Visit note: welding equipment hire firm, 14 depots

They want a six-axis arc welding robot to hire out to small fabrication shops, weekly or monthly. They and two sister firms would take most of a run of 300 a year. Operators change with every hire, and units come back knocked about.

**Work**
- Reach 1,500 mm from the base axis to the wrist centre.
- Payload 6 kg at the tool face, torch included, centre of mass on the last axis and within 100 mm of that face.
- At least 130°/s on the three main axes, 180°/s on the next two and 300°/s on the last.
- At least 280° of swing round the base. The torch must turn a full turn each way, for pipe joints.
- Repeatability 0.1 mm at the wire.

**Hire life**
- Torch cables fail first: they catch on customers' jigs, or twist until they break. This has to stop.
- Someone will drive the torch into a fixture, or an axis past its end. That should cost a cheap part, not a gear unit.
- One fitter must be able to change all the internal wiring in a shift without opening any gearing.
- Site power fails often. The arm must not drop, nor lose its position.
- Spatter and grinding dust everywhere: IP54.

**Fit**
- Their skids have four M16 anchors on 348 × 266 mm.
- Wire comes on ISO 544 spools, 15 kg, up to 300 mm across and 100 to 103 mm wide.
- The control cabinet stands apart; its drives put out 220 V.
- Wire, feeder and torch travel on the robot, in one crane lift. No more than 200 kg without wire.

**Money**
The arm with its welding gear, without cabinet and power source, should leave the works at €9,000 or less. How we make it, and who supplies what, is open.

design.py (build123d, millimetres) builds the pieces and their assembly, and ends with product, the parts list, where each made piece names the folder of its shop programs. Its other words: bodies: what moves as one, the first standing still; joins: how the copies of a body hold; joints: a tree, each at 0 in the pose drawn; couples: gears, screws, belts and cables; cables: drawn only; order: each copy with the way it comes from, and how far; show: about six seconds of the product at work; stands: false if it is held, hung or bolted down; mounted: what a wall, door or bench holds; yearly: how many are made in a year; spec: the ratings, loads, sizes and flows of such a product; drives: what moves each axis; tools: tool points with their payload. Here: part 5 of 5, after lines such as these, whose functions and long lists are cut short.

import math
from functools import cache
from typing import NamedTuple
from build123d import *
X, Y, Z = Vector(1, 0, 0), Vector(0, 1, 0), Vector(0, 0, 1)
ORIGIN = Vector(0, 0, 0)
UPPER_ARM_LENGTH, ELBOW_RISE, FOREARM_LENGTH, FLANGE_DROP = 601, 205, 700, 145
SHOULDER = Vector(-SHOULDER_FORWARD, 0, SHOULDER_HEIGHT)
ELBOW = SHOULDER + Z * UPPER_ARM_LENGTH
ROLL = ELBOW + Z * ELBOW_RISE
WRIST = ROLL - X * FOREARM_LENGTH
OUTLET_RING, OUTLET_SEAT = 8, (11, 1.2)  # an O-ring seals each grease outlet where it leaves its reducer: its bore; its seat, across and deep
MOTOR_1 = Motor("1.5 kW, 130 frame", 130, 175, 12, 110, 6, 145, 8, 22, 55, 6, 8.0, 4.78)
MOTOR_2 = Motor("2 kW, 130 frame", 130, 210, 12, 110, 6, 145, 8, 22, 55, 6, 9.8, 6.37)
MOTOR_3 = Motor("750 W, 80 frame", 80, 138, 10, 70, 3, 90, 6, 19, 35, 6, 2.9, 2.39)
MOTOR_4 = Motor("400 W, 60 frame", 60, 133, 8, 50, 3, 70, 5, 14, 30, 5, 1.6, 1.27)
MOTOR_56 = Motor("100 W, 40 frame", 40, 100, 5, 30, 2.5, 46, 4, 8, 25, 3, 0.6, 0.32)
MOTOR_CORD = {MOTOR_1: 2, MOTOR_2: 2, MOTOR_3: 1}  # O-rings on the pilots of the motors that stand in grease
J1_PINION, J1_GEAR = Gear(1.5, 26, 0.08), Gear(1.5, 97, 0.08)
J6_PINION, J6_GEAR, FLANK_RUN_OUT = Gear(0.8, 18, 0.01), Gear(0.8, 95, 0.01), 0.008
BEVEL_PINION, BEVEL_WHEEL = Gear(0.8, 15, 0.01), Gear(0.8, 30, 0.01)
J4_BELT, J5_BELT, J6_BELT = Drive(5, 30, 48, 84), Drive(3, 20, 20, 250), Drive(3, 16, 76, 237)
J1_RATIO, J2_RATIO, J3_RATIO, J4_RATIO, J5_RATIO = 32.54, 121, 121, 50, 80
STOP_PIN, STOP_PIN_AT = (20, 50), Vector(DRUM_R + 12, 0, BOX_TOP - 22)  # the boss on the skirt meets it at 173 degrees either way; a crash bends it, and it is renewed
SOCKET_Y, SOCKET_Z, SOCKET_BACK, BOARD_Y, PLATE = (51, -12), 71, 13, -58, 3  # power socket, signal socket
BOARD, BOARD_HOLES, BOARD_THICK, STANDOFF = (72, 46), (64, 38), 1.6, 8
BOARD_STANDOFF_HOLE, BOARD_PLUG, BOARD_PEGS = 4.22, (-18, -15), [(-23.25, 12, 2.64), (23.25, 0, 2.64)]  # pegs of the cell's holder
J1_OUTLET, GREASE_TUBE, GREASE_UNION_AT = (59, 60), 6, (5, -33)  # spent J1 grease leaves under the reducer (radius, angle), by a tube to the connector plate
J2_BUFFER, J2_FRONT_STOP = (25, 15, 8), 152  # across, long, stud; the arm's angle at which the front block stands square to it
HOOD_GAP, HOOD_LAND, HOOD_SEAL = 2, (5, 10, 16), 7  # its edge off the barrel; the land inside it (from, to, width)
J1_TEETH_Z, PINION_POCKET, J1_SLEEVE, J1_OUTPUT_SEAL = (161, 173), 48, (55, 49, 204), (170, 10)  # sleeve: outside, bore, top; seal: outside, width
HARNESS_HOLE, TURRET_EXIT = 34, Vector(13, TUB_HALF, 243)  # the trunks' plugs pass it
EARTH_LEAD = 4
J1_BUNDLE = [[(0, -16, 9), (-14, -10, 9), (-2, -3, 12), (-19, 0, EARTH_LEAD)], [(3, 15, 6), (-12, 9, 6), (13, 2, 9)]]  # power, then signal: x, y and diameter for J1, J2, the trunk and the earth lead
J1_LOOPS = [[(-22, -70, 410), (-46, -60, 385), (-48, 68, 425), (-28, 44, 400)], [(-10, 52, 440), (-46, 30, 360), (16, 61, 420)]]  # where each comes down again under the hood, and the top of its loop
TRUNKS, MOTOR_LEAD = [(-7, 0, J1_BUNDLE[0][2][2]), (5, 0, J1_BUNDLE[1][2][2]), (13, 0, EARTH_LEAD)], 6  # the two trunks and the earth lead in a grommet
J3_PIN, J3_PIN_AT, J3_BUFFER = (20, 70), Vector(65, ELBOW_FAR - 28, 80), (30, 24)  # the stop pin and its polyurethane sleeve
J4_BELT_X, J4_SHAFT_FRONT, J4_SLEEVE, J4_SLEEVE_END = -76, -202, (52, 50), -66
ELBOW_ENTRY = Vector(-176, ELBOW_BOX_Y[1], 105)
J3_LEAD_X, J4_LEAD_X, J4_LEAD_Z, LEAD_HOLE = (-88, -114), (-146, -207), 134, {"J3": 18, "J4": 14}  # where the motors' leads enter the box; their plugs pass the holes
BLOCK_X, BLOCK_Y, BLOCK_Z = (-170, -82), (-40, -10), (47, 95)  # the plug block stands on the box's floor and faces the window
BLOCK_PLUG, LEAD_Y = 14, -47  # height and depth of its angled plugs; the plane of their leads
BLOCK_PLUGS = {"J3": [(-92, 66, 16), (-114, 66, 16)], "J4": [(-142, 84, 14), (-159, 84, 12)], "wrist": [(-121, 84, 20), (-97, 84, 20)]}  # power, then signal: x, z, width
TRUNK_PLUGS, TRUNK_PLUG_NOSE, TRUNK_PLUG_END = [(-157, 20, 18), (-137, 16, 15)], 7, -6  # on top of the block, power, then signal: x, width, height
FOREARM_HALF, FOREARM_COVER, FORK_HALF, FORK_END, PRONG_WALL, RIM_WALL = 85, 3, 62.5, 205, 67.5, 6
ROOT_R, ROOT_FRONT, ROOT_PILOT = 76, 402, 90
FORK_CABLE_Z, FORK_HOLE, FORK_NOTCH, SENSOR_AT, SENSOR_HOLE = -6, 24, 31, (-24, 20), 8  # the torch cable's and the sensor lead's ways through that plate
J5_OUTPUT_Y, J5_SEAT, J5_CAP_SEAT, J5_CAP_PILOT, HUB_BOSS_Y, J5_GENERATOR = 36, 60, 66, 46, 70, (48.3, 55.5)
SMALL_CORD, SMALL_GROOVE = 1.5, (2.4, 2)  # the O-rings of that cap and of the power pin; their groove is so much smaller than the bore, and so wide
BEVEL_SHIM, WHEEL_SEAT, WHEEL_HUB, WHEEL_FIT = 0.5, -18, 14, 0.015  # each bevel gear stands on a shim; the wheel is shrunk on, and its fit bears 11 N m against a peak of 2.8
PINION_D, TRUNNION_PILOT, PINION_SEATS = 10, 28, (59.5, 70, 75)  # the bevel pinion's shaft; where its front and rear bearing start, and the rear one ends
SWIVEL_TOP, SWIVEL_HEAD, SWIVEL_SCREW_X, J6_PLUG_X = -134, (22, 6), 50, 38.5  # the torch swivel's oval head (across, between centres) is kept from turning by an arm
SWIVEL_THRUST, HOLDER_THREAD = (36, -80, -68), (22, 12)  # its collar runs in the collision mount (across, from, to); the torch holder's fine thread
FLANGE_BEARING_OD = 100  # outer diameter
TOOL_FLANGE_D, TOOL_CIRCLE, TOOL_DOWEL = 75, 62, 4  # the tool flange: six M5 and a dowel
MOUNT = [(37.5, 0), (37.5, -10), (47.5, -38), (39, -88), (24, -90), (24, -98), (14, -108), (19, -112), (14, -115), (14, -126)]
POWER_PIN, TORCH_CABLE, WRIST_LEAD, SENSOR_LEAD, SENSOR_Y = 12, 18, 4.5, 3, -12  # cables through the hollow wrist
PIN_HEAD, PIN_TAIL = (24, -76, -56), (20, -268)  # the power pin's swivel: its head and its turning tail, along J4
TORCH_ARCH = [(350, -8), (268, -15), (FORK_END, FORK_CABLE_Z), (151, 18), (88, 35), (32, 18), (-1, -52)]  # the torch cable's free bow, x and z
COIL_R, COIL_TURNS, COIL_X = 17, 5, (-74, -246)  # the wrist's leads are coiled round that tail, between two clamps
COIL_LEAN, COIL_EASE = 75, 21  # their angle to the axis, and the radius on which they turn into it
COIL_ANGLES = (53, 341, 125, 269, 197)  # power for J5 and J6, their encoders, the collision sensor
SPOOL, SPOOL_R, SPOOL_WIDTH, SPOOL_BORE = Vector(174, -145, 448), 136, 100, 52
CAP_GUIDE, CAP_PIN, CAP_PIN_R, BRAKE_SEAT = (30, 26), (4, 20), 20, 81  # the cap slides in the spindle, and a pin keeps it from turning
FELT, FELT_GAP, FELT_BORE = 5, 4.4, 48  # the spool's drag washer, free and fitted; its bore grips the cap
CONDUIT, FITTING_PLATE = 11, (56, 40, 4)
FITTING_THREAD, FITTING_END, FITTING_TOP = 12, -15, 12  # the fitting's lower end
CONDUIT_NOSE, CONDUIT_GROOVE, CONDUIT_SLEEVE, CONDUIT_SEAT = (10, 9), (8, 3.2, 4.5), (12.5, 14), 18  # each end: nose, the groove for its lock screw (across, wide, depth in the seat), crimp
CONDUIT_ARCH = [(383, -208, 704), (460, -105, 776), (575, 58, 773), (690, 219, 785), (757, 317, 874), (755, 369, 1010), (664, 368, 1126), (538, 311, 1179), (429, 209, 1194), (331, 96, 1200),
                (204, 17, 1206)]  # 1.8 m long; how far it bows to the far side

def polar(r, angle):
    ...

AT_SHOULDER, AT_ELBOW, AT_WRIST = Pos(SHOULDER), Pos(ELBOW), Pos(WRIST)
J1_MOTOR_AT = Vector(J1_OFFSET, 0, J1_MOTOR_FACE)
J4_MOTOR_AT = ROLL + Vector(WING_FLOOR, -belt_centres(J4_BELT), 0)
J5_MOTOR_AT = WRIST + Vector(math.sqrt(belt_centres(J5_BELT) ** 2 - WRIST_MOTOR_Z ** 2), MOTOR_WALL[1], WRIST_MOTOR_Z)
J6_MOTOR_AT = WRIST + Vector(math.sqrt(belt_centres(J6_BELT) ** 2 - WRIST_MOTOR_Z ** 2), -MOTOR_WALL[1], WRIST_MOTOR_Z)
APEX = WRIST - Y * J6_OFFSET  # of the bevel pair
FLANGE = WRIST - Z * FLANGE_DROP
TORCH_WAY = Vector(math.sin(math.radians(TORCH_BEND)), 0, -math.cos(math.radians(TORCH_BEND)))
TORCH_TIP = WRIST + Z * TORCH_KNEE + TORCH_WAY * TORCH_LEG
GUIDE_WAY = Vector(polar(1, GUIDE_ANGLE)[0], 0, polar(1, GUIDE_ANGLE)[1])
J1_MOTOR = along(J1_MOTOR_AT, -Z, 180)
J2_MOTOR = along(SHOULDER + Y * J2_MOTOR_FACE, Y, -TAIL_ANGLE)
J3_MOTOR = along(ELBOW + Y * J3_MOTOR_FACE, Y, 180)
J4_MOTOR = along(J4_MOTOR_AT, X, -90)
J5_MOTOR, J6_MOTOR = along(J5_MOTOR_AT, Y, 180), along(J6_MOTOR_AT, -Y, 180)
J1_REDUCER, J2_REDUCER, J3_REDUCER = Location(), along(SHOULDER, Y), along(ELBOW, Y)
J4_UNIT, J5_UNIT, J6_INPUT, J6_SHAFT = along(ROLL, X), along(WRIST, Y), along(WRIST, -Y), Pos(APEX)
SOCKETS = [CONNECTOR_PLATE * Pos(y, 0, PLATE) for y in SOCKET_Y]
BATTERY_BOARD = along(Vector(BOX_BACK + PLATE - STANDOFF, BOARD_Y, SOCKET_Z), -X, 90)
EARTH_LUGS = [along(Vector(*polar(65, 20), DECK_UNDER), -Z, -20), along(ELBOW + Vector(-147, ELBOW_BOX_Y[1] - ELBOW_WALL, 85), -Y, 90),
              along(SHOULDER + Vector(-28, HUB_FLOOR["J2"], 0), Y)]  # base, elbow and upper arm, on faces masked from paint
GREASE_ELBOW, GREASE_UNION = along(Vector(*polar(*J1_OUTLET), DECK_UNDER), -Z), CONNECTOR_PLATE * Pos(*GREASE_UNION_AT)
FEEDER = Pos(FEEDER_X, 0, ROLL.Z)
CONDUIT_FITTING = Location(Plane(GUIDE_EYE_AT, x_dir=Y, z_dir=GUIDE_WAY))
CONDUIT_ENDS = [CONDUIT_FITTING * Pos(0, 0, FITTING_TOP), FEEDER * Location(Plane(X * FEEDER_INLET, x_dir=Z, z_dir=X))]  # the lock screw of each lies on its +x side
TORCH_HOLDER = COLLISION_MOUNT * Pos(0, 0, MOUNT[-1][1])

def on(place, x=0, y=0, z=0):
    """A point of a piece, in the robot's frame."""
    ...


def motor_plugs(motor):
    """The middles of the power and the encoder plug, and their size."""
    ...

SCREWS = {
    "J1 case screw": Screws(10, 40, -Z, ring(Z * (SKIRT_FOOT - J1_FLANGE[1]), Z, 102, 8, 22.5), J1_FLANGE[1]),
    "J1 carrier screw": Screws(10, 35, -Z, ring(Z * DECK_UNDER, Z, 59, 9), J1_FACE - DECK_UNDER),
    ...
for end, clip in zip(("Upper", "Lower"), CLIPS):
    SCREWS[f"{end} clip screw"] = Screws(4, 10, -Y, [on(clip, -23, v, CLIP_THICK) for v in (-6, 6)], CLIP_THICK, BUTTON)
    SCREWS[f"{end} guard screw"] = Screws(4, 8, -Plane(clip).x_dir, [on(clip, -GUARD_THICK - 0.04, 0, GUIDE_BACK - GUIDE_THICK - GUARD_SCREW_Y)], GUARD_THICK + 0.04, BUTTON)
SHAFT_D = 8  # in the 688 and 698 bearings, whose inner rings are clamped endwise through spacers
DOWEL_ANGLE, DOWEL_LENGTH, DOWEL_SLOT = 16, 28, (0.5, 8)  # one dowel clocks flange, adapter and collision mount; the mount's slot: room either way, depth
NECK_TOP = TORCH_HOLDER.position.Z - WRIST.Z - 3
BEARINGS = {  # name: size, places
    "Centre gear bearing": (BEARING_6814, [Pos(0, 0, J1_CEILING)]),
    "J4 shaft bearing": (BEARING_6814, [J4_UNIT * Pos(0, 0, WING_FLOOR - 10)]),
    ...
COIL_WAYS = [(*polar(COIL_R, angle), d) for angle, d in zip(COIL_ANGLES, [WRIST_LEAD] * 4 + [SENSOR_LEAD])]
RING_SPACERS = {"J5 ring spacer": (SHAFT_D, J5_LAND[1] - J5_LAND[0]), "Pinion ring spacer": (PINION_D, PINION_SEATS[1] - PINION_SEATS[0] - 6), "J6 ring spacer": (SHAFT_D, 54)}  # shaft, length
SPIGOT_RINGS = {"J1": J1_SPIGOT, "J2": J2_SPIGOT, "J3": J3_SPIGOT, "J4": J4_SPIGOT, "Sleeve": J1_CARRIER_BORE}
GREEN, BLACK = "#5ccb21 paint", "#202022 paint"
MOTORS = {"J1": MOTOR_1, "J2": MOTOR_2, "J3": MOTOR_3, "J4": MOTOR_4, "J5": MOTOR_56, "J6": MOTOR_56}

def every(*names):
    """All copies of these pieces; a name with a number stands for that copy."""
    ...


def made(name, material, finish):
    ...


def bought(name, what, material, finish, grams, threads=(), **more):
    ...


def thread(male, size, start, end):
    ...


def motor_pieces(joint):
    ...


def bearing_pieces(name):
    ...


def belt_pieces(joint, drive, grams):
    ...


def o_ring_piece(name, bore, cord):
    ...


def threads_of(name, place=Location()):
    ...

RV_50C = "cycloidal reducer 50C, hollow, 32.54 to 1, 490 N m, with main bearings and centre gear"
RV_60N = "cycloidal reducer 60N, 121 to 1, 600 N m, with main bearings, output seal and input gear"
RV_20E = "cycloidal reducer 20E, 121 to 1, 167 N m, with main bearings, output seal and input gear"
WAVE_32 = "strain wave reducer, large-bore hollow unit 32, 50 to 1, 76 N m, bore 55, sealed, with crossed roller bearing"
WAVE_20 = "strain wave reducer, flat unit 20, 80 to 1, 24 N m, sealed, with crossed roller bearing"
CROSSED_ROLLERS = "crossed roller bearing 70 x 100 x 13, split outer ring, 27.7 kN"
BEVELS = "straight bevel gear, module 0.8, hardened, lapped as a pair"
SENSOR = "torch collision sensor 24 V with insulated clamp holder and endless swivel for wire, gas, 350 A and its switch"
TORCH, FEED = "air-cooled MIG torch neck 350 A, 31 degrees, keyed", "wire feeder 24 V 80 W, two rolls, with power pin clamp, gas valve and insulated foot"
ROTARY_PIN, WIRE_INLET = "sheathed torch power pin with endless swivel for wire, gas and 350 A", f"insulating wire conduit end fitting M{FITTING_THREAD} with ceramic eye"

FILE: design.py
IRON, ALU, STEEL, ALLOY, SHEET_ALU = "ductile iron", "aluminium A356", "mild steel S235", "alloy steel 42CrMo4", "aluminium 5052-H32"
BAR_ALU, GEAR_STEEL, ACETAL = "aluminium 6061-T6", "case-hardening steel 16MnCr5", "acetal (POM)"

PIECES = {}
for entry in (
    made("Base", IRON, GREEN), made("Turret", IRON, GREEN),
    *(made(name, ALU, GREEN) for name in ("Motor hood", "Shoulder cover", "Upper arm", "Elbow housing", "Forearm", "Wrist body")),
    *(made(name, SHEET_ALU, GREEN) for name in ("Hub cover", "Elbow cover", "Case lid", "Fork plate", "Near cover", "Far cover")),
    *(made(name, STEEL, GREEN) for name in ("Bottom cover", "Connector plate", "Spool bracket")),
    *(made(name, STEEL, BLACK) for name in ("Feeder shelf", "Guide arm", "Guard clip")),
    *(made(name, STEEL, "zinc steel") for name in ("J4 motor plate", "Wrist motor plate")),
    *(made(name, GEAR_STEEL, "steel") for name in ("J1 pinion", "J6 shaft", "J6 gear")),
    *(made(name, ALLOY, "steel") for name in ("J1 sleeve", "J5 shaft", "Trunnion", "J6 eccentric", "Pinion washer")),
    made("Tool flange", ALLOY, "blackened steel"), made("J4 sleeve", "stainless steel 304", "stainless steel"),
    *(made(name, BAR_ALU, "aluminium") for name in ("J4 shaft", "J5 bearing cap", "Bearing spacer", "Gland keeper")),
    *(made(name, BAR_ALU, BLACK) for name in ("Bearing retainer", "Torch adapter")),
    *(made(name, ACETAL, "black plastic") for name in ("Spool spindle", "Spool cap")), made("Swivel arm", "PA12", GREEN),
    made("Brake spring", "spring steel", "steel"), made("Spool guard", "PC", "clear"), made("Battery board", "FR4", "green"),
    bought("J1 reducer carrier", RV_50C, "steel", "steel", 7200, threads_of("J1 carrier screw")), bought("J1 reducer case", RV_50C, "steel", "steel", 5900), bought("J1 centre gear", RV_50C, "steel", "steel", 1700),
    bought("J2 reducer output", RV_60N, "steel", "steel", 5200, threads_of("J2 output screw", J2_REDUCER)), bought("J2 reducer case", RV_60N, "steel", "steel", 3450), bought("J2 input gear", RV_60N, "steel", "steel", 250),
    bought("J3 reducer output", RV_20E, "steel", "steel", 2700, threads_of("J3 output screw", J3_REDUCER)), bought("J3 reducer case", RV_20E, "steel", "steel", 1800), bought("J3 input gear", RV_20E, "steel", "steel", 200),
    bought("J4 reducer output", WAVE_32, "steel", "blackened steel", 1200, threads_of("J4 output screw", J4_UNIT)), bought("J4 reducer case", WAVE_32, "steel", "blackened steel", 1700),
    bought("J4 wave generator", WAVE_32, "steel", "steel", 700, threads_of("J4 shaft screw", J4_UNIT)),
    bought("J5 reducer output", WAVE_20, "steel", "steel", 260, threads_of("J5 output screw", J5_UNIT)), bought("J5 reducer case", WAVE_20, "steel", "steel", 330, threads_of("J5 cap screw", J5_UNIT)),
    bought("J5 wave generator", WAVE_20, "steel", "steel", 70),
    *(motor_pieces(joint) for joint in MOTORS), *(bearing_pieces(name) for name in BEARINGS),
    bought("Flange bearing outer ring", CROSSED_ROLLERS, "bearing steel", "ground steel", 199.7), bought("Flange bearing inner ring", CROSSED_ROLLERS, "bearing steel", "ground steel", 150.3),
    belt_pieces("J4", J4_BELT, (55, 90)), belt_pieces("J5", J5_BELT, (7, 7)), belt_pieces("J6", J6_BELT, (4, 60)),
    bought("Bevel pinion", f"{BEVELS}, 15 teeth, on its shaft", "steel", "steel", 12, threads_of("J6 pulley screw", J6_INPUT)), bought("Bevel wheel", f"{BEVELS}, 30 teeth, bore 8", "steel", "steel", 15),
    *(o_ring_piece(name, spigot - 3, 2) for name, spigot in SPIGOT_RINGS.items()), o_ring_piece("Retainer", FLANGE_BEARING_OD, 1), o_ring_piece("Trunnion", TRUNNION_PILOT, 1), o_ring_piece("Outlet", OUTLET_RING, SMALL_CORD),
    *(o_ring_piece(name, bore - 2.5, SMALL_CORD) for name, bore in (("J5 cap", J5_CAP_PILOT), ("Power pin", POWER_PIN))),
    *(o_ring_piece(f"{joint} motor", motor.pilot, MOTOR_CORD[motor]) for joint, motor in MOTORS.items() if motor in MOTOR_CORD),
    *(bought(name, f"ground steel spacer tube {d} x {d + 2} x {length}", "steel", "steel", 0.025 * (d + 1) * length) for name, (d, length) in RING_SPACERS.items()),
    *(bought(name, f"steel shim ring {d} x {d + 3} x {BEVEL_SHIM}, from a set in steps of 0.01", "steel", "steel", 0.2) for name, d in (("J6 shim", SHAFT_D), ("Pinion shim", PINION_D))),
    *(bought(name, f"rotary shaft seal {size}, type A, nbr", "rubber NBR", "black rubber", 28) for name, size in (("J1 seal", "55 x 72 x 8"), ("J6 upper seal", "55 x 65 x 8"), ("J6 lower seal", "75 x 90 x 8"))),
    bought("J1 output seal", "rotary shaft seal 150 x 170 x 10, type AS, nbr", "rubber NBR", "black rubber", 85), bought("J5 seal", "rotary shaft seal 10 x 14 x 3, type G, nbr", "rubber NBR", "black rubber", 0.5),
    bought("Hood seal", f"self-adhesive closed-cell EPDM foam strip 10 x {HOOD_SEAL}", "foam EPDM", "black rubber", 5),
    bought("Grease elbow", f"swivelling push-in elbow M8, tube {GREASE_TUBE}", "brass", "nickel", 14, thread(True, 8, 0, -7)),
    bought("Grease union", f"push-in bulkhead union M8, tube {GREASE_TUBE}", "brass", "nickel", 9, thread(True, 8, PLATE + 8, 0)), bought("Grease cap", "blanking cap nut M8", "brass", "nickel", 8, thread(False, 8, 0, 10)),
    bought("Bore cap", "rubber-covered bore cap 26 x 6", "rubber NBR", "black rubber", 5), bought("Grommet", "slit conical three-cable gland insert for a 34 hole, cables 12, 9 and 4", "rubber NBR", "black rubber", 17),
    *(bought(name, f"slit clamping grommet, hole {hole}, cable {MOTOR_LEAD}", "rubber NBR", "black rubber", 2) for name, hole in zip(("J3 lead grommet", "Lead grommet"), LEAD_HOLE.values())),
    bought("Fork grommet", f"slit grooved grommet, hole {FORK_HOLE}, plate 2, cable {TORCH_CABLE}", "rubber NBR", "black rubber", 2.5),
    bought("Sensor grommet", f"slit grooved grommet, hole {SENSOR_HOLE}, plate 2, cable {SENSOR_LEAD}", "rubber NBR", "black rubber", 0.6), bought("Lid grommet", "slit clamping grommet for a 34 hole, cable 12", "rubber NBR", "black rubber", 8),
    *(bought(f"{joint} cable clamp", f"slit multi-cable clamping insert {bore} x 14", "rubber NBR", "black rubber", 26) for joint, bore in (("J1", J1_SLEEVE[1]), ("J4", J4_SLEEVE[1]))),
    bought("Lead collar", "slit multi-cable clamping ring 24 x 45 x 10", "rubber NBR", "black rubber", 13), bought("Earth lug", "ring terminal M5, 2.5 mm2", "copper", "tin", 1.5),
    bought("J2 buffer", "polyurethane stop buffer 25 x 15, M8 stud", "TPU", "#4aa81a plastic", 16, thread(True, J2_BUFFER[2], 0, -10)),
    bought("J3 buffer", "polyurethane buffer sleeve 20 x 30 x 24", "TPU", "black plastic", 11),
    bought("Power socket", "circular box receptacle MS3102 40-10, 500 V, 29 poles: four size 4 of 80 A, nine size 8 of 46 A, sixteen size 16 of 13 A", "aluminium", "nickel", 260),
    bought("Socket", "circular box receptacle MS3102 28-21, 37 poles, 250 V 13 A", "aluminium", "nickel", 90),
    bought("Plug block", "harness junction block, two keyed trunk sockets, six keyed sockets with latching angled plugs, 250 V 16 A", "PA6-GF30 V0", "black plastic", 140, threads_of("Plug block screw", AT_ELBOW)),
    bought("Power trunk plug", "keyed latching angled crimp plug, 21 poles, 250 V 16 A", "PA6 V0", "black plastic", 22),
    bought("Signal trunk plug", "keyed latching angled crimp plug, 26 poles, 50 V 3 A", "PA6 V0", "black plastic", 12),
    {"Standoff": {"bought": f"STANDOFF M3x{STANDOFF}"}, "Flange dowel": {"bought": f"ISO2338 {TOOL_DOWEL}x{DOWEL_LENGTH}"}, "Stop pin": {"bought": f"ISO2338 {STOP_PIN[0]}x{STOP_PIN[1]}"},
     "J3 stop pin": {"bought": f"ISO2338 {J3_PIN[0]}x{J3_PIN[1]}"}, "Spool cap pin": {"bought": f"ISO2338 {CAP_PIN[0]}x{CAP_PIN[1]}"}, "Brake washer": {"bought": "ISO7089 M8", "finish": "blackened steel"}},
    bought("Power pin", ROTARY_PIN, "copper", "black plastic", 150), bought("Power pin tail", ROTARY_PIN, "copper", "black plastic", 230),
    bought("Collision mount", SENSOR, "aluminium", BLACK, 900, thread(False, HOLDER_THREAD[0], MOUNT[-1][1], MOUNT[-1][1] + HOLDER_THREAD[1] + 1)),
    bought("Torch holder", SENSOR, "brass", "brass", 90, SCREWS["Torch clamp screw"]._replace(length=13).threads(TORCH_HOLDER) + thread(True, HOLDER_THREAD[0], 0, HOLDER_THREAD[1])),
    bought("Torch swivel", SENSOR, "copper", "black plastic", 380),
    bought("Torch neck", TORCH, "copper", "#d8dadc paint", 330), bought("Gas nozzle", TORCH, "copper", "#d8dadc paint", 60), bought("Contact tip", TORCH, "copper", "copper", 10),
    bought("Wire feeder", FEED, "aluminium", BLACK, 3700, [hole for screw in ("Feeder screw", "Pin clamp screw", "Inlet lock screw") for hole in threads_of(screw, FEEDER)]),
    bought("Conduit fitting", WIRE_INLET, "PA6-GF30", "black plastic", 10, thread(True, FITTING_THREAD, 0, FITTING_END) + threads_of("Fitting lock screw", CONDUIT_FITTING)),
    bought("Wire eye", WIRE_INLET, "alumina ceramic", "white plastic", 2), bought("Conduit end", f"crimped end of a wire conduit {CONDUIT}, grooved nose {CONDUIT_NOSE[0]}", "brass", BLACK, 18),
    bought("Conduit nut", f"thin nylon nut M{FITTING_THREAD}", "PA6", "black plastic", 1.2, thread(False, FITTING_THREAD, 0, 6)),
    bought("Spool", "welding wire spool D270, 100 wide, bore 52, empty", "PS", "#262628 plastic", 620), bought("Drag washer", f"felt washer 66 x {FELT_BORE} x {FELT}", "felt", "black felt", 3),
    {name: {"bought": f"{s.head} M{s.size}x{s.length}", "finish": "blackened steel"} for name, s in SCREWS.items()},
):
    PIECES |= entry


def motor_body(joint):
    return [f"{joint} stator", f"{joint} brake", f"{joint} encoder", f"{joint} motor screw"]


BODIES = {
    "base": ["Base"],
    "turret": ["Turret", "J1 reducer case", "J1 case screw", "J1 O-ring", "J1 seal", "J1 output seal", "Centre gear bearing outer ring", *motor_body("J1"), "J1 motor O-ring", "J1 grease plug", "Motor hood", "Hood seal", "Hood screw",
               "J2 reducer case", "J2 case screw", "J2 O-ring", *motor_body("J2"), "J2 motor O-ring", "J2 grease plug", "Shoulder cover", "Shoulder cover screw", "Grommet-1", "Gland keeper-1", "Turret gland screw",
               "Spool bracket", "Bracket screw", "Guide arm", "Conduit fitting", "Wire eye", "Conduit nut", "Conduit end-1", "Fitting lock screw",
               "Guard clip", "Upper clip screw", "Lower clip screw", "Spool guard", "Upper guard screw", "Lower guard screw",
               "Spool spindle", "Spindle screw", "Drag washer", "Spool cap", "Spool cap pin", "Brake spring", "Brake washer", "Spool cap screw"],
    "spool": ["Spool"],
    "centre gear": ["J1 centre gear", "Centre gear bearing inner ring"],
    "J1 rotor": ["J1 rotor", "J1 pinion", "Pinion washer", "J1 pinion screw"],
    "J2 rotor": ["J2 rotor", "J2 input gear", "J2 input screw"],
    "upper arm": ["Upper arm", "J2 reducer output", "J2 output screw", "J3 reducer output", "J3 output screw", "Hub cover", "Lower hub screw", "Upper hub screw", "J2 buffer", "Grommet-2", "Grommet-3",
                  "Gland keeper-2", "Gland keeper-3", "Lower gland screw", "Upper gland screw", "J2 drain plug", "J3 drain plug", "Outlet O-ring-2", "Outlet O-ring-3", "Earth lug-3", "Arm earth screw"],
    "elbow": ["Elbow housing", "J3 reducer case", "J3 case screw", "J3 O-ring", *motor_body("J3"), "J3 motor O-ring", "J3 grease plug", "Elbow cover", "Elbow cover screw", "Plug block", "Plug block screw", "Earth lug-2", "Elbow earth screw",
              "Power trunk plug", "Signal trunk plug", "Grommet-4", "Gland keeper-4", "Elbow gland screw", "J3 lead grommet", "Lead grommet", "Lid grommet", "J3 stop pin", "J3 pin screw", "J3 buffer", "Power pin", "Power pin O-ring", "Lead collar",
              "J4 reducer case", "J4 flange screw", "J4 O-ring", "J4 shaft bearing outer ring", *motor_body("J4"), "J4 motor plate", "J4 plate screw", "J4 belt", "Case plug", "Case lid", "Lid screw",
              "Feeder shelf", "Shelf screw", "Wire feeder", "Feeder screw", "Pin clamp screw", "Conduit end-2", "Inlet lock screw"],
    "J3 rotor": ["J3 rotor", "J3 input gear", "J3 input screw"],
    "J4 input": ["J4 wave generator", "J4 shaft", "J4 shaft screw", "J4 shaft bearing inner ring", "J4 pulley", "J4 pulley screw"],
    "J4 rotor": ["J4 rotor", "J4 motor pulley", "J4 end screw"],
    "forearm": ["Forearm", "J4 reducer output", "J4 output screw", "J4 sleeve", "J4 cable clamp", *motor_body("J5"), *motor_body("J6"), "Wrist motor plate", "J5 plate screw", "J6 plate screw", "J5 belt", "J6 belt",
                "J5 reducer case", "J5 bearing cap", "J5 cap screw", "J5 shaft bearing outer ring", "Trunnion bearing outer ring", "Near cover", "Near cover screw", "Far cover", "Far cover screw",
                "Power pin tail", "Fork plate", "Fork plate screw", "Fork grommet", "Sensor grommet", "Near prong plug", "Far prong plug", "J5 seal", "J5 cap O-ring", "J5 grease plug"],
    "J5 input": ["J5 wave generator", "J5 shaft", "J5 shaft bearing inner ring", "J5 ring spacer", "J5 pulley", "J5 pulley screw", "J5 generator screw"],
    "J5 rotor": ["J5 rotor", "J5 motor pulley", "J5 end screw"],
    "wrist": ["Wrist body", "J5 reducer output", "J5 output screw", "Trunnion", "Trunnion screw", "Trunnion bearing inner ring", "Bevel pinion bearing outer ring", "J6 shaft bearing outer ring", "Bearing spacer",
              "J6 pulley bearing outer ring", "Trunnion O-ring", "Torch swivel", "Swivel arm", "Swivel arm screw",
              "J6 eccentric", "Eccentric lock screw", "J6 grease plug", "Retainer O-ring", "Bore cap", "J6 upper seal", "J6 lower seal", "Flange bearing outer ring", "Bearing retainer", "Retainer screw"],
    "flange": ["Tool flange", "J6 gear", "Flange bearing inner ring", "Flange screw", "Flange dowel", "Torch adapter", "Adapter screw", "Mount screw", "Collision mount", "Torch holder", "Torch clamp screw",
               "Torch neck", "Gas nozzle", "Contact tip"],
    "J6 shaft": ["J6 shaft", "J6 shaft bearing inner ring", "J6 ring spacer", "J6 shim", "Bevel wheel", "Bevel wheel screw"],
    "J6 input": ["Bevel pinion", "Pinion shim", "Bevel pinion bearing inner ring", "J6 pulley bearing inner ring", "Pinion ring spacer", "J6 pulley", "J6 pulley screw"],
    "J6 rotor": ["J6 rotor", "J6 motor pulley", "J6 end screw"],
}
BEARING_SEATS = {  # the housing and the shaft of each bearing
    "Centre gear bearing": ("Turret", "J1 centre gear"), "J4 shaft bearing": ("Elbow housing", "J4 shaft"), "J5 shaft bearing": ("J5 bearing cap", "J5 shaft"), "Trunnion bearing": ("Forearm", "Trunnion"),
    "Bevel pinion bearing": ("Trunnion", "Bevel pinion"), "J6 pulley bearing": ("Trunnion", "Bevel pinion"), "J6 shaft bearing": ("J6 eccentric", "J6 shaft"), "Flange bearing": ("Wrist body", "J6 gear"),
}
BONDED_RINGS = every(*(f"{name} outer ring" for name in ("Centre gear bearing", "J4 shaft bearing", "Trunnion bearing", "J6 shaft bearing")))  # a thin bearing pressed on both rings would lose its clearance


def hinge(name, on_body, moves, at, axis, travel=None, **more):
    return {"name": name, "type": "hinge", "on": on_body, "moves": moves, "at": at, "axis": axis, **({"range": travel} if travel else {}), **more}


def couple(follows, drive, follower, driver, **how):
    return {"follows": follows, "drive": drive, "between": every(follower, driver), **how}


def drive(joint, rated, peak, speed, **more):
    return {"joint": joint, "by": every(f"{joint} stator", f"{joint} rotor"), "rated": rated, "peak": peak, "speed": speed, "brake": True, **more}


def put(names, way=None, travel=80, **more):
    names = [names] if isinstance(names, str) else names
    return {"put": [copy for name in names for copy in ([name] if name[0] == "@" else every(name))], **({"from": way, "travel": travel} if way else {}), **more}


def screw_in(*names):
    return [put(name, SCREWS[name].up, SCREWS[name].length + 5) for name in names]


def group(name, *steps_aside):
    return {"group": name, "steps": list(steps_aside)}


def motor_unit(joint):
    return [f"{joint} {part}" for part in ("stator", "brake", "encoder", "rotor")]


def bearing(name, number=1):
    return [f"{name} outer ring-{number}", f"{name} inner ring-{number}"]


def cable(d, *stops, shift=ORIGIN):
    """A cable along straight runs between (body, point) stops, bent at over three diameters' radius."""
    points, through = [Vector(p) + shift for _, p in stops], []
    for k, (body, _) in enumerate(stops):
        come, go = (points[max(k, 1)] - points[max(k, 1) - 1]).normalized(), (points[min(k + 1, len(points) - 1)] - points[min(k + 1, len(points) - 1) - 1]).normalized()
        lead = 3.2 * d * math.tan(math.radians(come.get_angle(go)) / 2)
        through += [[body, points[k] - come * lead, come], [body, points[k] + go * lead, go]] if lead > 0.5 else [[body, points[k], go]]
    return {"d": d, "finish": "black rubber", "through": through}


def stops(body, origin, *points):
    return [(body, origin + Vector(p)) for p in points]


def plug(motor, place, which, way):
    """The point where a motor's cable leaves its plug."""
    middles, size = motor_plugs(motor)
    return on(place, *(middles[which] + way * (size / 2)))


def from_socket(which, number):
    """From the power or the signal socket, under the deck, up the J1 sleeve and over a loop under the hood.

    Each cable is free for 0.55 m or more above the clamp, so that 165 degrees twist it by 300 degrees a metre at most.
    """
    (x, y, _), (u, v, top) = J1_BUNDLE[which][number], J1_LOOPS[which][number]
    back, low = on(SOCKETS[which], x, 0, -SOCKET_BACK), (16, 32)[which]  # the power cables cross under the signal cables
    return stops("base", ORIGIN, back, (168, back.Y, SOCKET_Z), (108, 0.8 * back.Y, low), (x, y, low), (x, y, 85)) + stops("turret", ORIGIN, (x, y, top), (u, v, top))


def block_plug(name, which, way, shift=0):
    """The point, about the J3 axis, where a lead leaves its plug on the block."""
    x, z, wide = BLOCK_PLUGS[name][which]
    return Vector(x + shift + way.X * wide / 2, LEAD_Y, z + way.Z * BLOCK_PLUG / 2)


def coil(angle):
    """A lead's turns round the power pin's tail, eased in and out.

    A turn of J4 either way winds the coil down to radius 14 or opens it to 21.5, between tail and sleeve, and pulls on neither clamp;
    the lead itself twists by about 200 degrees a metre.
    """
    (start, end), through, count = COIL_X, [], 8 * COIL_TURNS - 2
    length, wound, lean = start - end, math.tau * COIL_R * COIL_TURNS, math.radians(COIL_LEAN)
    ease = [(COIL_EASE * math.sin(a), COIL_EASE * (1 - math.cos(a)), a) for a in (lean / 2, lean)]  # along the axis, round it, angle
    first, arc, _ = ease[-1]
    turns = [(first + (length - 2 * first) * k / count, arc + (wound - 2 * arc) * k / count, lean) for k in range(1, count)]
    for run, way_round, a in ease + turns + [(length - run, wound - way_round, a) for run, way_round, a in ease[::-1]]:
        out = Vector(0, *polar(1, angle + math.degrees(way_round / COIL_R)))
        through.append(["elbow" if run <= length / 2 else "forearm", ROLL + X * (start - run) + out * COIL_R, X.cross(out) * math.sin(a) - X * math.cos(a)])
    return through


def to_forearm(number, start, *onward):
    """A lead from the plug block, up behind the J4 pulley, through its coil in the J4 sleeve, and on through points of the forearm."""
    y, z, d = COIL_WAYS[number]
    lane, side_y, rise = ((-80, 53, 28), (-74, 53, 0), (-80, 47, 42), (-74, 47, -26), (-77, 41, -22))[number]
    line = cable(d, *stops("elbow", ELBOW, start, (start.X, LEAD_Y, 110 + 2 * number), (lane, side_y, 110 + 2 * number), (lane, side_y, 150)),
                 *stops("elbow", ROLL, (-46, side_y - 4, rise), (-46, y, z), (COIL_X[0], y, z)))
    line["through"] += coil(COIL_ANGLES[number]) + cable(d, *stops("forearm", ROLL, (COIL_X[1], y, z)), *stops("forearm", WRIST, (ROOT_FRONT - 10, y, z), *onward))["through"]
    return line


def bow(first, last, *stops):
    """The points of a cable that bows freely through (body, point) stops; its ends point these ways."""
    runs = [b - a for (_, a), (_, b) in zip(stops, stops[1:])]
    ways = [first, *((come / come.length ** 2 + go / go.length ** 2).normalized() for come, go in zip(runs, runs[1:])), last]
    return [[body, point, way] for (body, point), way in zip(stops, ways)]


def to_shoulder(x):
    """Out of the turret and round to the J2 axis, x from the middle of the grommets."""
    return stops("turret", TURRET_EXIT + X * x, (0, -50, 0), (0, 120, 0), (-100, 170, 80)) + stops("upper arm", SHOULDER + X * x, (0, 262, 0))


def to_elbow(x):
    """Up the arm, out on the J3 axis and round into the elbow's box."""
    return (stops("upper arm", SHOULDER + X * x, (16, 165, 350), (0, 165, UPPER_ARM_LENGTH), (0, 262, UPPER_ARM_LENGTH))
            + stops("elbow", ELBOW + X * x, (-95, 285, 66), (ELBOW_ENTRY.X, 205, ELBOW_ENTRY.Z), (ELBOW_ENTRY.X, 60, ELBOW_ENTRY.Z)))


def to_trunk_plug(which):
    x, _, high = TRUNK_PLUGS[which]
    return stops("elbow", ELBOW + Vector(x, TRUNK_PLUG_END, BLOCK_Z[1] + high / 2), (0, 16, 0), (0, 0, 0))

def harness():
    cables = []
    for which, (first, second, *_) in enumerate(J1_BUNDLE):  # power with brake; encoder
        x, _, trunk = TRUNKS[which]
        end, (u, v, _) = plug(MOTOR_1, J1_MOTOR, which, Z), J1_LOOPS[which][0]
        cables.append(cable(first[2], *from_socket(which, 0), *stops("turret", ORIGIN, (u, v, end.Z - 36), end - Z * 36, end)))
        end, (u, v, _) = plug(MOTOR_2, J2_MOTOR, which, Z), J1_LOOPS[which][1]
        cables.append(cable(second[2], *from_socket(which, 1), *stops("turret", ORIGIN, (u, v, 262), (end.X + 30, 14 * which - 8, 262), (end.X, 14 * which - 8, end.Z), end)))
        cables.append(cable(trunk, *from_socket(which, 2), *to_shoulder(x), *stops("upper arm", SHOULDER, (x, 165, 0)), *to_elbow(x), *to_trunk_plug(which)))
        end, start, hole = plug(MOTOR_3, J3_MOTOR, which, X) - ELBOW, block_plug("J3", which, -Z, 4 * (1 - which)), J3_LEAD_X[which]
        turn = [(hole, LEAD_Y, end.Z), (hole + 14, end.Y, end.Z)] if which else [(hole, LEAD_Y, 25), (hole, end.Y, end.Z)]
        cables.append(cable(MOTOR_LEAD, *stops("elbow", ELBOW, start, *turn, end)))
        end, start, hole = plug(MOTOR_4, J4_MOTOR, which, X) - ELBOW, block_plug("J4", which, (Z, -X)[which], -4 * (1 - which)), J4_LEAD_X[which]
        cables.append(cable(MOTOR_LEAD, *stops("elbow", ELBOW, start, *[(hole + 7, LEAD_Y, start.Z)] * which, (hole, LEAD_Y, J4_LEAD_Z), (end.X, end.Y, J4_LEAD_Z), end)))
        for k, (place, way) in enumerate(((J5_MOTOR, 1), (J6_MOTOR, -1))):
            end, y = plug(MOTOR_56, place, which, Z) - WRIST, way * (36 + 5 * which)
            under = [(360, 0, -32), (end.X + 50, y, -3)] if k else []  # the J6 leads cross under the torch cable
            cables.append(to_forearm(2 * which + k, block_plug("wrist", which, Z, 6 * k - 6), *under, (end.X, y, 20), (end.X, y, end.Z), end))
    battery = on(BATTERY_BOARD, *BOARD_PLUG, BOARD_THICK)
    signal, earth = on(SOCKETS[1], 0, 14, -SOCKET_BACK), on(SOCKETS[0], 0, -14, -SOCKET_BACK)
    cables.append(cable(3, *stops("base", ORIGIN, battery, battery - X * 42, (battery.X - 42, signal.Y, signal.Z), signal)))
    x, lug = TRUNKS[2][0], on(EARTH_LUGS[2], 20, 0, 2.8) - SHOULDER
    earths = [cable(EARTH_LEAD, *stops("base", ORIGIN, earth, earth - X * 30, *(on(EARTH_LUGS[0], u, 0, 2.8) for u in (50, 20)))),
              cable(EARTH_LEAD, *from_socket(0, 3), *to_shoulder(x), *stops("upper arm", SHOULDER, (x, lug.Y, 0), lug)),
              cable(EARTH_LEAD, *stops("upper arm", SHOULDER, lug, (x, lug.Y, 0), (x, 165, 40)), *to_elbow(x),
                    *stops("elbow", ELBOW, (-155, 34, 112), (-147, 48, 132)), *stops("elbow", ORIGIN, *(on(EARTH_LUGS[1], u, 0, 2.8) for u in (44, 20))))]
    start, end = on(GREASE_ELBOW, 17, 0, 10), on(GREASE_UNION, z=-16)
    grease = cable(GREASE_TUBE, *stops("base", ORIGIN, start, start + X * 15, end - X * 60, end))
    return cables + [lead | {"finish": "green rubber"} for lead in earths] + [grease | {"finish": "white plastic"}]


def welding_lines():
    """The torch cable runs between two swivels, the power pin's and the collision mount's, so that neither J4 nor J6 twists it.

    It is 574 long, 8 more than the straight wrist needs, and free all the way: it slides in the fork's grommet and dips through the bridge.
    Its least radius is 64 at J5's lower end and 54, three diameters, at the upper one.
    """
    def over_wrist(y, *points):
        *in_fork, in_wrist = points
        return stops("forearm", WRIST, *in_fork) + stops("wrist", WRIST, in_wrist, (0, y, SWIVEL_TOP))

    torch = bow(-X, -Z, *over_wrist(0, (FOREARM_LENGTH + PIN_TAIL[1], 0, 0), *((x, 0, z) for x, z in TORCH_ARCH)))
    sensor = to_forearm(4, block_plug("wrist", 1, Z, 6), (340, SENSOR_AT[0], 0), (260, *SENSOR_AT), (FORK_END + 10, *SENSOR_AT))
    sensor["through"] += bow(-X, -Z, *over_wrist(SENSOR_Y, (FORK_END - 15, *SENSOR_AT), *((x, SENSOR_Y, z) for x, z in TORCH_ARCH[-3:])))
    # The conduit is one length of 1.8 m, locked at both ends, and hangs free between them; with its bends, the farthest reach needs 1.67 m.
    # So the wire's way is equally long in every pose, and only the feeder turns the spool.
    start, end = (on(place, z=CONDUIT_SLEEVE[1]) for place in CONDUIT_ENDS)
    conduit = bow(GUIDE_WAY, -X, *stops("turret", ORIGIN, start, *CONDUIT_ARCH[:2]), *stops("upper arm", ORIGIN, *CONDUIT_ARCH[2:-2]), *stops("elbow", ORIGIN, *CONDUIT_ARCH[-2:], end))
    return [{"d": TORCH_CABLE, "finish": "black rubber", "through": torch}, sensor, {"d": CONDUIT, "finish": "black rubber", "through": conduit}]


product = {
    "name": "Six-axis arc welding robot",
    "yearly": 300,
    "pieces": PIECES,
    "bodies": {body: every(*names) for body, names in BODIES.items()},
    "joins": [
        # The flange bearing and the 8 and 10 mm bores are push fits at nominal size, clamped endwise and set in retaining compound
        *([ring_copy, f"{seat}-1", "glue" if ring_copy in BONDED_RINGS else "press"] for name, seats in BEARING_SEATS.items() for which, seat in zip(("outer", "inner"), seats) for ring_copy in every(f"{name} {which} ring")),
        *([copy, "Connector plate-1", "press"] for copy in every("Standoff")),
        *([copy, wall, "press"] for copy, wall in zip(every("Grommet"), every("Turret", "Hub cover", "Elbow housing"))),
        *([copy, "Elbow housing-1", "press"] for copy in every("J3 lead grommet", "Lead grommet", "J3 stop pin")),
        ["Lid grommet-1", "Case lid-1", "press"], ["J1 cable clamp-1", "J1 sleeve-1", "press"], ["J4 cable clamp-1", "J4 sleeve-1", "press"],
        ["Fork grommet-1", "Fork plate-1", "press"], ["Sensor grommet-1", "Fork plate-1", "press"], ["Lead collar-1", "Power pin-1", "press"], ["Power pin tail-1", "J4 cable clamp-1", "press"],
        ["Power pin-1", "Wire feeder-1", "clamp"], ["Power trunk plug-1", "Plug block-1", "snap"], ["Signal trunk plug-1", "Plug block-1", "snap"],
        ["Bevel wheel-1", "J6 shaft-1", "press"], ["J5 seal-1", "J5 bearing cap-1", "press"], ["Hood seal-1", "Motor hood-1", "glue"],
        ["Wire eye-1", "Conduit fitting-1", "press"], ["J3 buffer-1", "J3 stop pin-1", "press"], ["Spool cap pin-1", "Spool cap-1", "press"], ["J1 output seal-1", "J1 reducer case-1", "press"],
        ["J1 seal-1", "Turret-1", "press"], ["J6 upper seal-1", "Wrist body-1", "press"], ["J6 lower seal-1", "Bearing retainer-1", "press"], ["Bore cap-1", "Wrist body-1", "press"],
        ["Flange dowel-1", "Tool flange-1", "press"], ["Stop pin-1", "Base-1", "press"], ["Torch neck-1", "Torch holder-1", "clamp"],
        ["J4 sleeve-1", "J4 reducer output-1", "glue"],  # gap-filling retaining compound; a mandrel centres the sleeve while it cures
    ],
    "joints": [
        hinge("J1", "base", "turret", ORIGIN, Z, [-165, 165]),
        hinge("J2", "turret", "upper arm", SHOULDER, -Y, [-90, 135]),
        hinge("J3", "upper arm", "elbow", ELBOW, Y, [-90, 90]),
        hinge("J4", "elbow", "forearm", ROLL, X, [-360, 360]),
        hinge("J5", "forearm", "wrist", WRIST, Y, [-25, 230]),  # 115 down and 140 up from straight
        hinge("J6", "wrist", "flange", WRIST, Z, [-450, 450]),
        hinge("centre gear", "turret", "centre gear", ORIGIN, Z), hinge("J1 rotor", "turret", "J1 rotor", J1_MOTOR_AT, Z),
        hinge("J2 rotor", "turret", "J2 rotor", SHOULDER, -Y), hinge("J3 rotor", "elbow", "J3 rotor", ELBOW, Y),
        hinge("J4 input", "elbow", "J4 input", ROLL, X), hinge("J4 rotor", "elbow", "J4 rotor", J4_MOTOR_AT, X),
        hinge("J5 input", "forearm", "J5 input", WRIST, Y), hinge("J5 rotor", "forearm", "J5 rotor", J5_MOTOR_AT, Y),
        hinge("J6 shaft", "wrist", "J6 shaft", APEX, Z), hinge("J6 input", "wrist", "J6 input", WRIST, Y), hinge("J6 rotor", "forearm", "J6 rotor", J6_MOTOR_AT, Y),
        hinge("spool", "turret", "spool", SPOOL, Y, holds_by=["Drag washer-1", "Spool-1"]),
    ],
    "couples": [
        couple("centre gear", "J1", "J1 centre gear", "J1 reducer carrier", ratio=J1_RATIO, unit=True),
        couple("J1 rotor", "centre gear", "J1 pinion", "J1 centre gear", ratio=-J1_GEAR.teeth / J1_PINION.teeth),
        couple("J2 rotor", "J2", "J2 input gear", "J2 reducer output", ratio=J2_RATIO, unit=True),
        couple("J3 rotor", "J3", "J3 input gear", "J3 reducer output", ratio=-J3_RATIO, unit=True),
        couple("J4 input", "J4", "J4 wave generator", "J4 reducer output", ratio=-J4_RATIO, unit=True),
        couple("J4 rotor", "J4 input", "J4 motor pulley", "J4 pulley", belt="J4 belt-1"),
        couple("J5 input", "J5", "J5 wave generator", "J5 reducer output", ratio=-J5_RATIO, unit=True),
        couple("J5 rotor", "J5 input", "J5 motor pulley", "J5 pulley", belt="J5 belt-1"),
        couple("J6 shaft", "J6", "J6 shaft", "J6 gear", ratio=-J6_GEAR.teeth / J6_PINION.teeth),
        couple("J6 input", "J6 shaft", "Bevel pinion", "Bevel wheel", ratio=-BEVEL_WHEEL.teeth / BEVEL_PINION.teeth),
        couple("J6 rotor", "J6 input", "J6 motor pulley", "J6 pulley", belt="J6 belt-1"),  # this motor also turns when J5 bends, as its drive says
    ],
    # Each rating is the lower of what the motor gives through the gearing and what the gearing bears; J6 is held to what its bevel teeth bear.
    "drives": [drive("J1", 460, 1150, 148), drive("J2", 600, 1500, 148), drive("J3", 167, 412, 150), drive("J4", 71, 200, 222), drive("J5", 18, 43, 222), drive("J6", 8, 15, 360, **{"with": "J5"})],
    "tools": [{"on": "Tool flange-1", "at": FLANGE, "payload_kg": 6}],
    # Supply: the cabinet (220 V, 3 kVA; left out) holds the six drives, the 24 V supply and the two-channel safety relay;
    # its stop buttons, gate switch and enabling switch cut the drives and drop the brakes.
    # Rail: drive outputs, 220 V three-phase, on the power socket, one pole a phase. Rated / peak current and cable, brake pair included:
    #   J1 8 / 24 A and J2 11 / 33 A, on six of the size 8 poles (46 A), 9 mm cables (2.5 mm2) straight to their motors;
    #   J3 4.8 / 14 A, on the other three; J4 2.8 / 8.4 A, J5 and J6 1.1 / 3.3 A, on nine size 16 poles (13 A);
    #   these four in the 12 mm trunk to its plug (16 A) on the plug block, then 6 and 4.5 mm leads.
    # Rail: brakes, 24 V, 3 A in all, one output a drive on six size 16 poles and their return on a size 4, in the same cables.
    # Rail: encoders, 5 V, 0.15 A each, with their serial pairs on 24 poles of the signal socket, and the motors' PTCs on seven more:
    #   6 mm cables to J1 and J2, the 9 mm trunk and 6 or 4.5 mm leads to J3 to J6.
    # Rail: encoder back-up, 3.6 V, under 1 mA, from the cell on the battery board, through a diode and 100 ohms, by the 3 mm lead into the same cables.
    # Earth: on three size 4 poles (80 A) of the power socket, with reducing sleeves in the cups. From two of them 4 mm green-yellow leads (2.5 mm2) run to a lug in the base,
    #   and beside the trunks to a lug in the upper arm and on to one in the elbow; from the third, a core of each power cable earths its motor, and the link that carries it through the motor's bare seat.
    # The cabinet has the mains breaker, and each drive limits its motor's current and trips on overload.
    # The collision sensor reaches a 24 V input of the safety relay by its swivel's slip rings, the 3 mm lead, the 9 mm trunk and the signal socket; feeder and gas valve are fed by the welding source (left out).
    "cables": harness() + welding_lines(),
    # Each belt is hung round its motor's pulley and slides with it onto the open side of the driven one.
    # The harness comes made up on its sockets, and is drawn in from the base, plugs first, through the walls and the keepers; then the slit grommets and inserts close round it
    "order": [
        put("Base"), *screw_in("Deck plug"), put("Outlet O-ring-1", Z, 60),
        group("J1 reducer", put(["J1 reducer case", "J1 reducer carrier", "J1 centre gear"]), put("J1 O-ring", Z, 60), put("J1 output seal", -Z, 25), put(bearing("Centre gear bearing"), Z, 20)),
        group("turret", put("Turret"), put("J1 seal", -Z, 80), put("@J1 reducer", -Z, 80), *screw_in("J1 case screw")),
        put("@turret", Z, 80), *screw_in("J1 carrier screw"), group("J1 sleeve", put("J1 sleeve"), put("Sleeve O-ring", Z, 130), put("J1 cable clamp", -Z, 30)),
        put("@J1 sleeve", -Z, 220), put("Earth lug-1", -Z, 80), put("Grease elbow", -Z, 80), *screw_in("J1 sleeve screw", "Base earth screw", "J1 grease plug", "J2 grease plug"),
        group("J1 motor", put(motor_unit("J1")), put("J1 motor O-ring", -Z, 65), put("J1 pinion", -Z, 50), put("Pinion washer", -Z, 20), *screw_in("J1 pinion screw")),
        put("@J1 motor", Z, 360), *screw_in("J1 motor screw"),
        group("J2 reducer", put(["J2 reducer case", "J2 reducer output"]), put("J2 O-ring", -Y, 30)),
        put("@J2 reducer", Y, 130), *screw_in("J2 case screw"),
        group("J2 motor", put(motor_unit("J2")), put("J2 motor O-ring", Y, 65), put("J2 input gear", Y, 60), *screw_in("J2 input screw")),
        put("@J2 motor", -Y, 330), *screw_in("J2 motor screw"),
        group("upper arm", put("Upper arm"), put("J2 buffer-1", X, 20), put("J2 buffer-2", -X, 20), put(["Outlet O-ring-2", "Outlet O-ring-3"], -Y, 60)),
        put("@upper arm", Y, 130), *screw_in("J2 output screw", "J2 drain plug", "J3 drain plug"), put("Earth lug-3", Y, 60), *screw_in("Arm earth screw"),
        group("J3 reducer", put(["J3 reducer case", "J3 reducer output"]), put("J3 O-ring", -Y, 30)),
        group("J3 motor", put(motor_unit("J3")), put("J3 motor O-ring", Y, 45), put("J3 input gear", Y, 50), *screw_in("J3 input screw")),
        group("J4 reducer", put(["J4 reducer case", "J4 reducer output", "J4 wave generator"]), put("J4 O-ring", X, 40), put("J4 shaft", X, 30), *screw_in("J4 shaft screw"), put("J4 sleeve", -X, 220), put("J4 cable clamp", -X, 25)),
        group("J4 belt", put("J4 motor pulley"), put("J4 belt", in_place="wound")),
        group("elbow", put("Elbow housing"), put("J3 stop pin", Y, 40), *screw_in("J3 pin screw"), put("J3 buffer", Y, 30), put("J3 lead grommet", -Z, 140), put("Lead grommet", -Y, 90),
              put("@J3 reducer", Y, 80), *screw_in("J3 case screw", "J3 grease plug"), put("@J3 motor", -Y, 240), *screw_in("J3 motor screw"),
              put("@J4 reducer", -X, 210), *screw_in("J4 flange screw"), put(bearing("J4 shaft bearing"), X, 200), put("J4 pulley", X, 190), *screw_in("J4 pulley screw"),
              put("J4 motor plate", X, 190), *screw_in("J4 plate screw"), put(motor_unit("J4"), -X, 220), *screw_in("J4 motor screw"), put("@J4 belt", X, 190),
              *screw_in("J4 end screw", "Case plug"), put("Earth lug-2", -Y, 250), *screw_in("Elbow earth screw"),
              put("Plug block", path=[Z * 12, -Y * 160]), *screw_in("Plug block screw")),
        put("@elbow", -Y, 300), *screw_in("J3 output screw"),
        put("Forearm", -X, 40), put(every("J4 output screw")[:3], -X, 270), put(every("J4 output screw")[3:], -X, 55),
        group("fork plate", put("Fork plate"), put(["Fork grommet", "Sensor grommet"], -X, 10)), put("@fork plate", -X, 280), *screw_in("Fork plate screw", "Near prong plug", "Far prong plug"),
        group("power pin", put(["Power pin", "Power pin tail"]), put("Lead collar", X, 230)), put("@power pin", X, 400),
        group("J6 shaft", put("J6 eccentric"), put(bearing("J6 shaft bearing", 1), Z, 80), put("J6 shaft", -Z, 90), put("J6 ring spacer", Z, 80), put("Bearing spacer", Z, 80),
              put(bearing("J6 shaft bearing", 2), Z, 30)),
        group("retainer", put("Bearing retainer"), put("J6 lower seal", Z, 20)),
        group("wrist", put("Wrist body"), put("@J6 shaft", Z, 150), put("J6 upper seal", -Z, 50), put("J6 gear", -Z, 50), put(bearing("Flange bearing"), -Z, 20),
              put("Retainer O-ring", -Z, 15), put("@retainer", -Z, 20), *screw_in("Retainer screw", "J6 grease plug"), put("Tool flange", -Z, 30), *screw_in("Flange screw"), put("Flange dowel", -Z, 15),
              # The spur mesh is set from above and the eccentric locked. Then the wheel's shim is picked by measure, for the wheel's mounting distance.
              *screw_in("Eccentric lock screw"), put("J6 shim", Z, 60), put("Bevel wheel", Z, 60), *screw_in("Bevel wheel screw"),
              put("Swivel arm", Z, 200), *screw_in("Swivel arm screw"), put(["J5 reducer case", "J5 reducer output"], Y, 40), *screw_in("J5 output screw")),
        put("@wrist", -X, 150),
        group("J5 cap", put("J5 bearing cap"), put("J5 cap O-ring", -Y, 10), put("J5 seal", Y, 15), put(bearing("J5 shaft bearing", 1), -Y, 15), put("J5 ring spacer", Y, 15),
              put(bearing("J5 shaft bearing", 2), Y, 15), put("J5 shaft", -Y, 35), put("J5 wave generator", -Y, 15), *screw_in("J5 generator screw"), put("J5 pulley", Y, 20), *screw_in("J5 pulley screw")),
        put("@J5 cap", Y, 50), *screw_in("J5 cap screw", "J5 grease plug"),
        # The pinion's shim sets the bevel mesh. It is tried on the bench, before the wrist goes into the fork: the trunnion is screwed to the wrist body, the pinion's shaft is still dry,
        # and the play is read through the open bore. The trunnion's pilot brings it back to the same place.
        group("trunnion", put("Trunnion"), put(bearing("Trunnion bearing"), Y, 20), put(bearing("Bevel pinion bearing"), Y, 20), put("Pinion ring spacer", -Y, 15), put(bearing("J6 pulley bearing"), -Y, 15),
              put("Pinion shim", Y, 10), put("Bevel pinion", Y, 35), put("Trunnion O-ring", Y, 15)),
        put("@trunnion", -Y, 45), *screw_in("Trunnion screw"), put("J6 pulley", -Y, 25), *screw_in("J6 pulley screw"), put("Bore cap", Z, 70),
        *(step for joint, plate, way in (("J5", 1, Y), ("J6", 2, -Y)) for step in (
            group(f"{joint} motor", put(motor_unit(joint)), put(f"Wrist motor plate-{plate}", way, 35), *screw_in(f"{joint} motor screw"), put(f"{joint} motor pulley", way, 20), *screw_in(f"{joint} end screw"),
                  put(f"{joint} belt", in_place="wound")),
            put(f"@{joint} motor", way, 140), *screw_in(f"{joint} plate screw"))),
        group("connector plate", put("Connector plate"), put("Standoff", X, 15), put(["Power socket", "Socket"], X, 25), *screw_in("Power socket screw", "Socket screw"), put("Grease union", -X, 20), put("Grease cap", X, 15),
              put("Battery board", -X, 20), *screw_in("Board screw")),
        put("Stop pin", Z, 30), *screw_in("Stop pin screw"), put("@connector plate", X, 30), *screw_in("Connector plate screw"), put("Bottom cover", -Z, 15), *screw_in("Bottom cover screw"),
        put("Hub cover", Y, 15), *screw_in("Lower hub screw", "Upper hub screw"),
        *(put(f"{name} trunk plug", path=[Z * 8, Y * 45, Vector(ELBOW_ENTRY.X - x, 0, ELBOW_ENTRY.Z - BLOCK_Z[1] - 9 - (high - TRUNK_PLUG_NOSE) / 2), Y * 110])
          for name, (x, _, high) in zip(("Power", "Signal"), TRUNK_PLUGS)),
        put("Grommet", Y, 20), put("Gland keeper", Y, 20), *screw_in("Turret gland screw", "Lower gland screw", "Upper gland screw", "Elbow gland screw"),
        put("Shoulder cover", -Y, 110), *screw_in("Shoulder cover screw"), group("hood", put("Motor hood"), put("Hood seal", -X, 60)), put("@hood", Z, 220), *screw_in("Hood screw"),
        put("Elbow cover", -Y, 90), *screw_in("Elbow cover screw"), put("Case lid", X, 200), *screw_in("Lid screw"), put("Lid grommet", X, 200), put("Power pin O-ring", X, 15),
        put("Near cover", -Y, 15), *screw_in("Near cover screw"), put("Far cover", Y, 15), *screw_in("Far cover screw"),
        group("feeder", put("Feeder shelf"), put("Wire feeder", Z, 20), *screw_in("Feeder screw")),
        put("@feeder", X, 160), *screw_in("Shelf screw", "Pin clamp screw"),
        group("spool holder", put("Spool bracket"), put("Guide arm", -Y, 15), put(["Conduit fitting", "Wire eye"], GUIDE_WAY, 25), put("Conduit nut", -GUIDE_WAY, 16), put("Guard clip", -Y, 15), *screw_in("Upper clip screw", "Lower clip screw"),
              put("Spool spindle", -Y, 130), *screw_in("Spindle screw")),
        put("@spool holder", -Y, 80), *screw_in("Bracket screw"), put("Spool guard", -Y, 150), *screw_in("Upper guard screw", "Lower guard screw"),
        group("spool cap", put("Spool cap"), put("Spool cap pin", Y, 30), put("Drag washer", Y, 35)),
        put("Spool", -Y, 130), put("@spool cap", -Y, 40), put("Brake spring", -Y, 40), put("Brake washer", -Y, 20), *screw_in("Spool cap screw"),
        put("Conduit end-1", GUIDE_WAY, 20), put("Conduit end-2", X, 20), *screw_in("Fitting lock screw", "Inlet lock screw"),
        put("Torch adapter", -Z, 30), *screw_in("Adapter screw"), put(["Collision mount", "Torch swivel", "Torch holder"], -Z, 110), *screw_in("Mount screw"),
        put(["Torch neck", "Gas nozzle", "Contact tip"], -Z, 30), *screw_in("Torch clamp screw"),
    ],
    "show": [
        {"move": {"J1": -45, "J2": 20, "J3": 15, "J4": 30, "J5": 20, "J6": -90}, "seconds": 1.2},
        {"move": {"J1": -25, "J2": 45, "J3": 35, "J4": 25, "J5": 35, "J6": -60}, "seconds": 0.8},
        {"move": {"J1": 25, "J2": 45, "J3": 35, "J4": -25, "J5": 35, "J6": 60}, "seconds": 2, "steady": True},
        {"move": {"J1": 40, "J2": 15, "J3": 5, "J4": -60, "J5": 130, "J6": 240}, "seconds": 1.2},
        {"move": {"J1": 0, "J2": 0, "J3": 0, "J4": 0, "J5": 0, "J6": 0}, "seconds": 1.3},
    ],
    "stands": False,
    "mounted": ["Base-1"],
    # Motors, plugs and reducers are sealed, and a foam strip seals the hood to the barrel. The covers and the hood's rim are bedded on liquid gasket, which isn't drawn,
    # and what the skirt lets in leaves by the well's drain without reaching the wiring under the deck
    "spec": {"grams": 161000, "ip": 54,
             "loads": [{"on": "Tool flange-1", "newtons": 120, "way": -Z}, {"on": "Spool spindle-1", "newtons": 150, "way": -Z}],  # the payload at 2 g; a full spool
             "flows": [{"of": "argon", "bar": 0.5, "in": WRIST + Z * (NECK_TOP - 3), "out": TORCH_TIP - TORCH_WAY * 3 + Y * 5.5, "bore": 2}]},
}
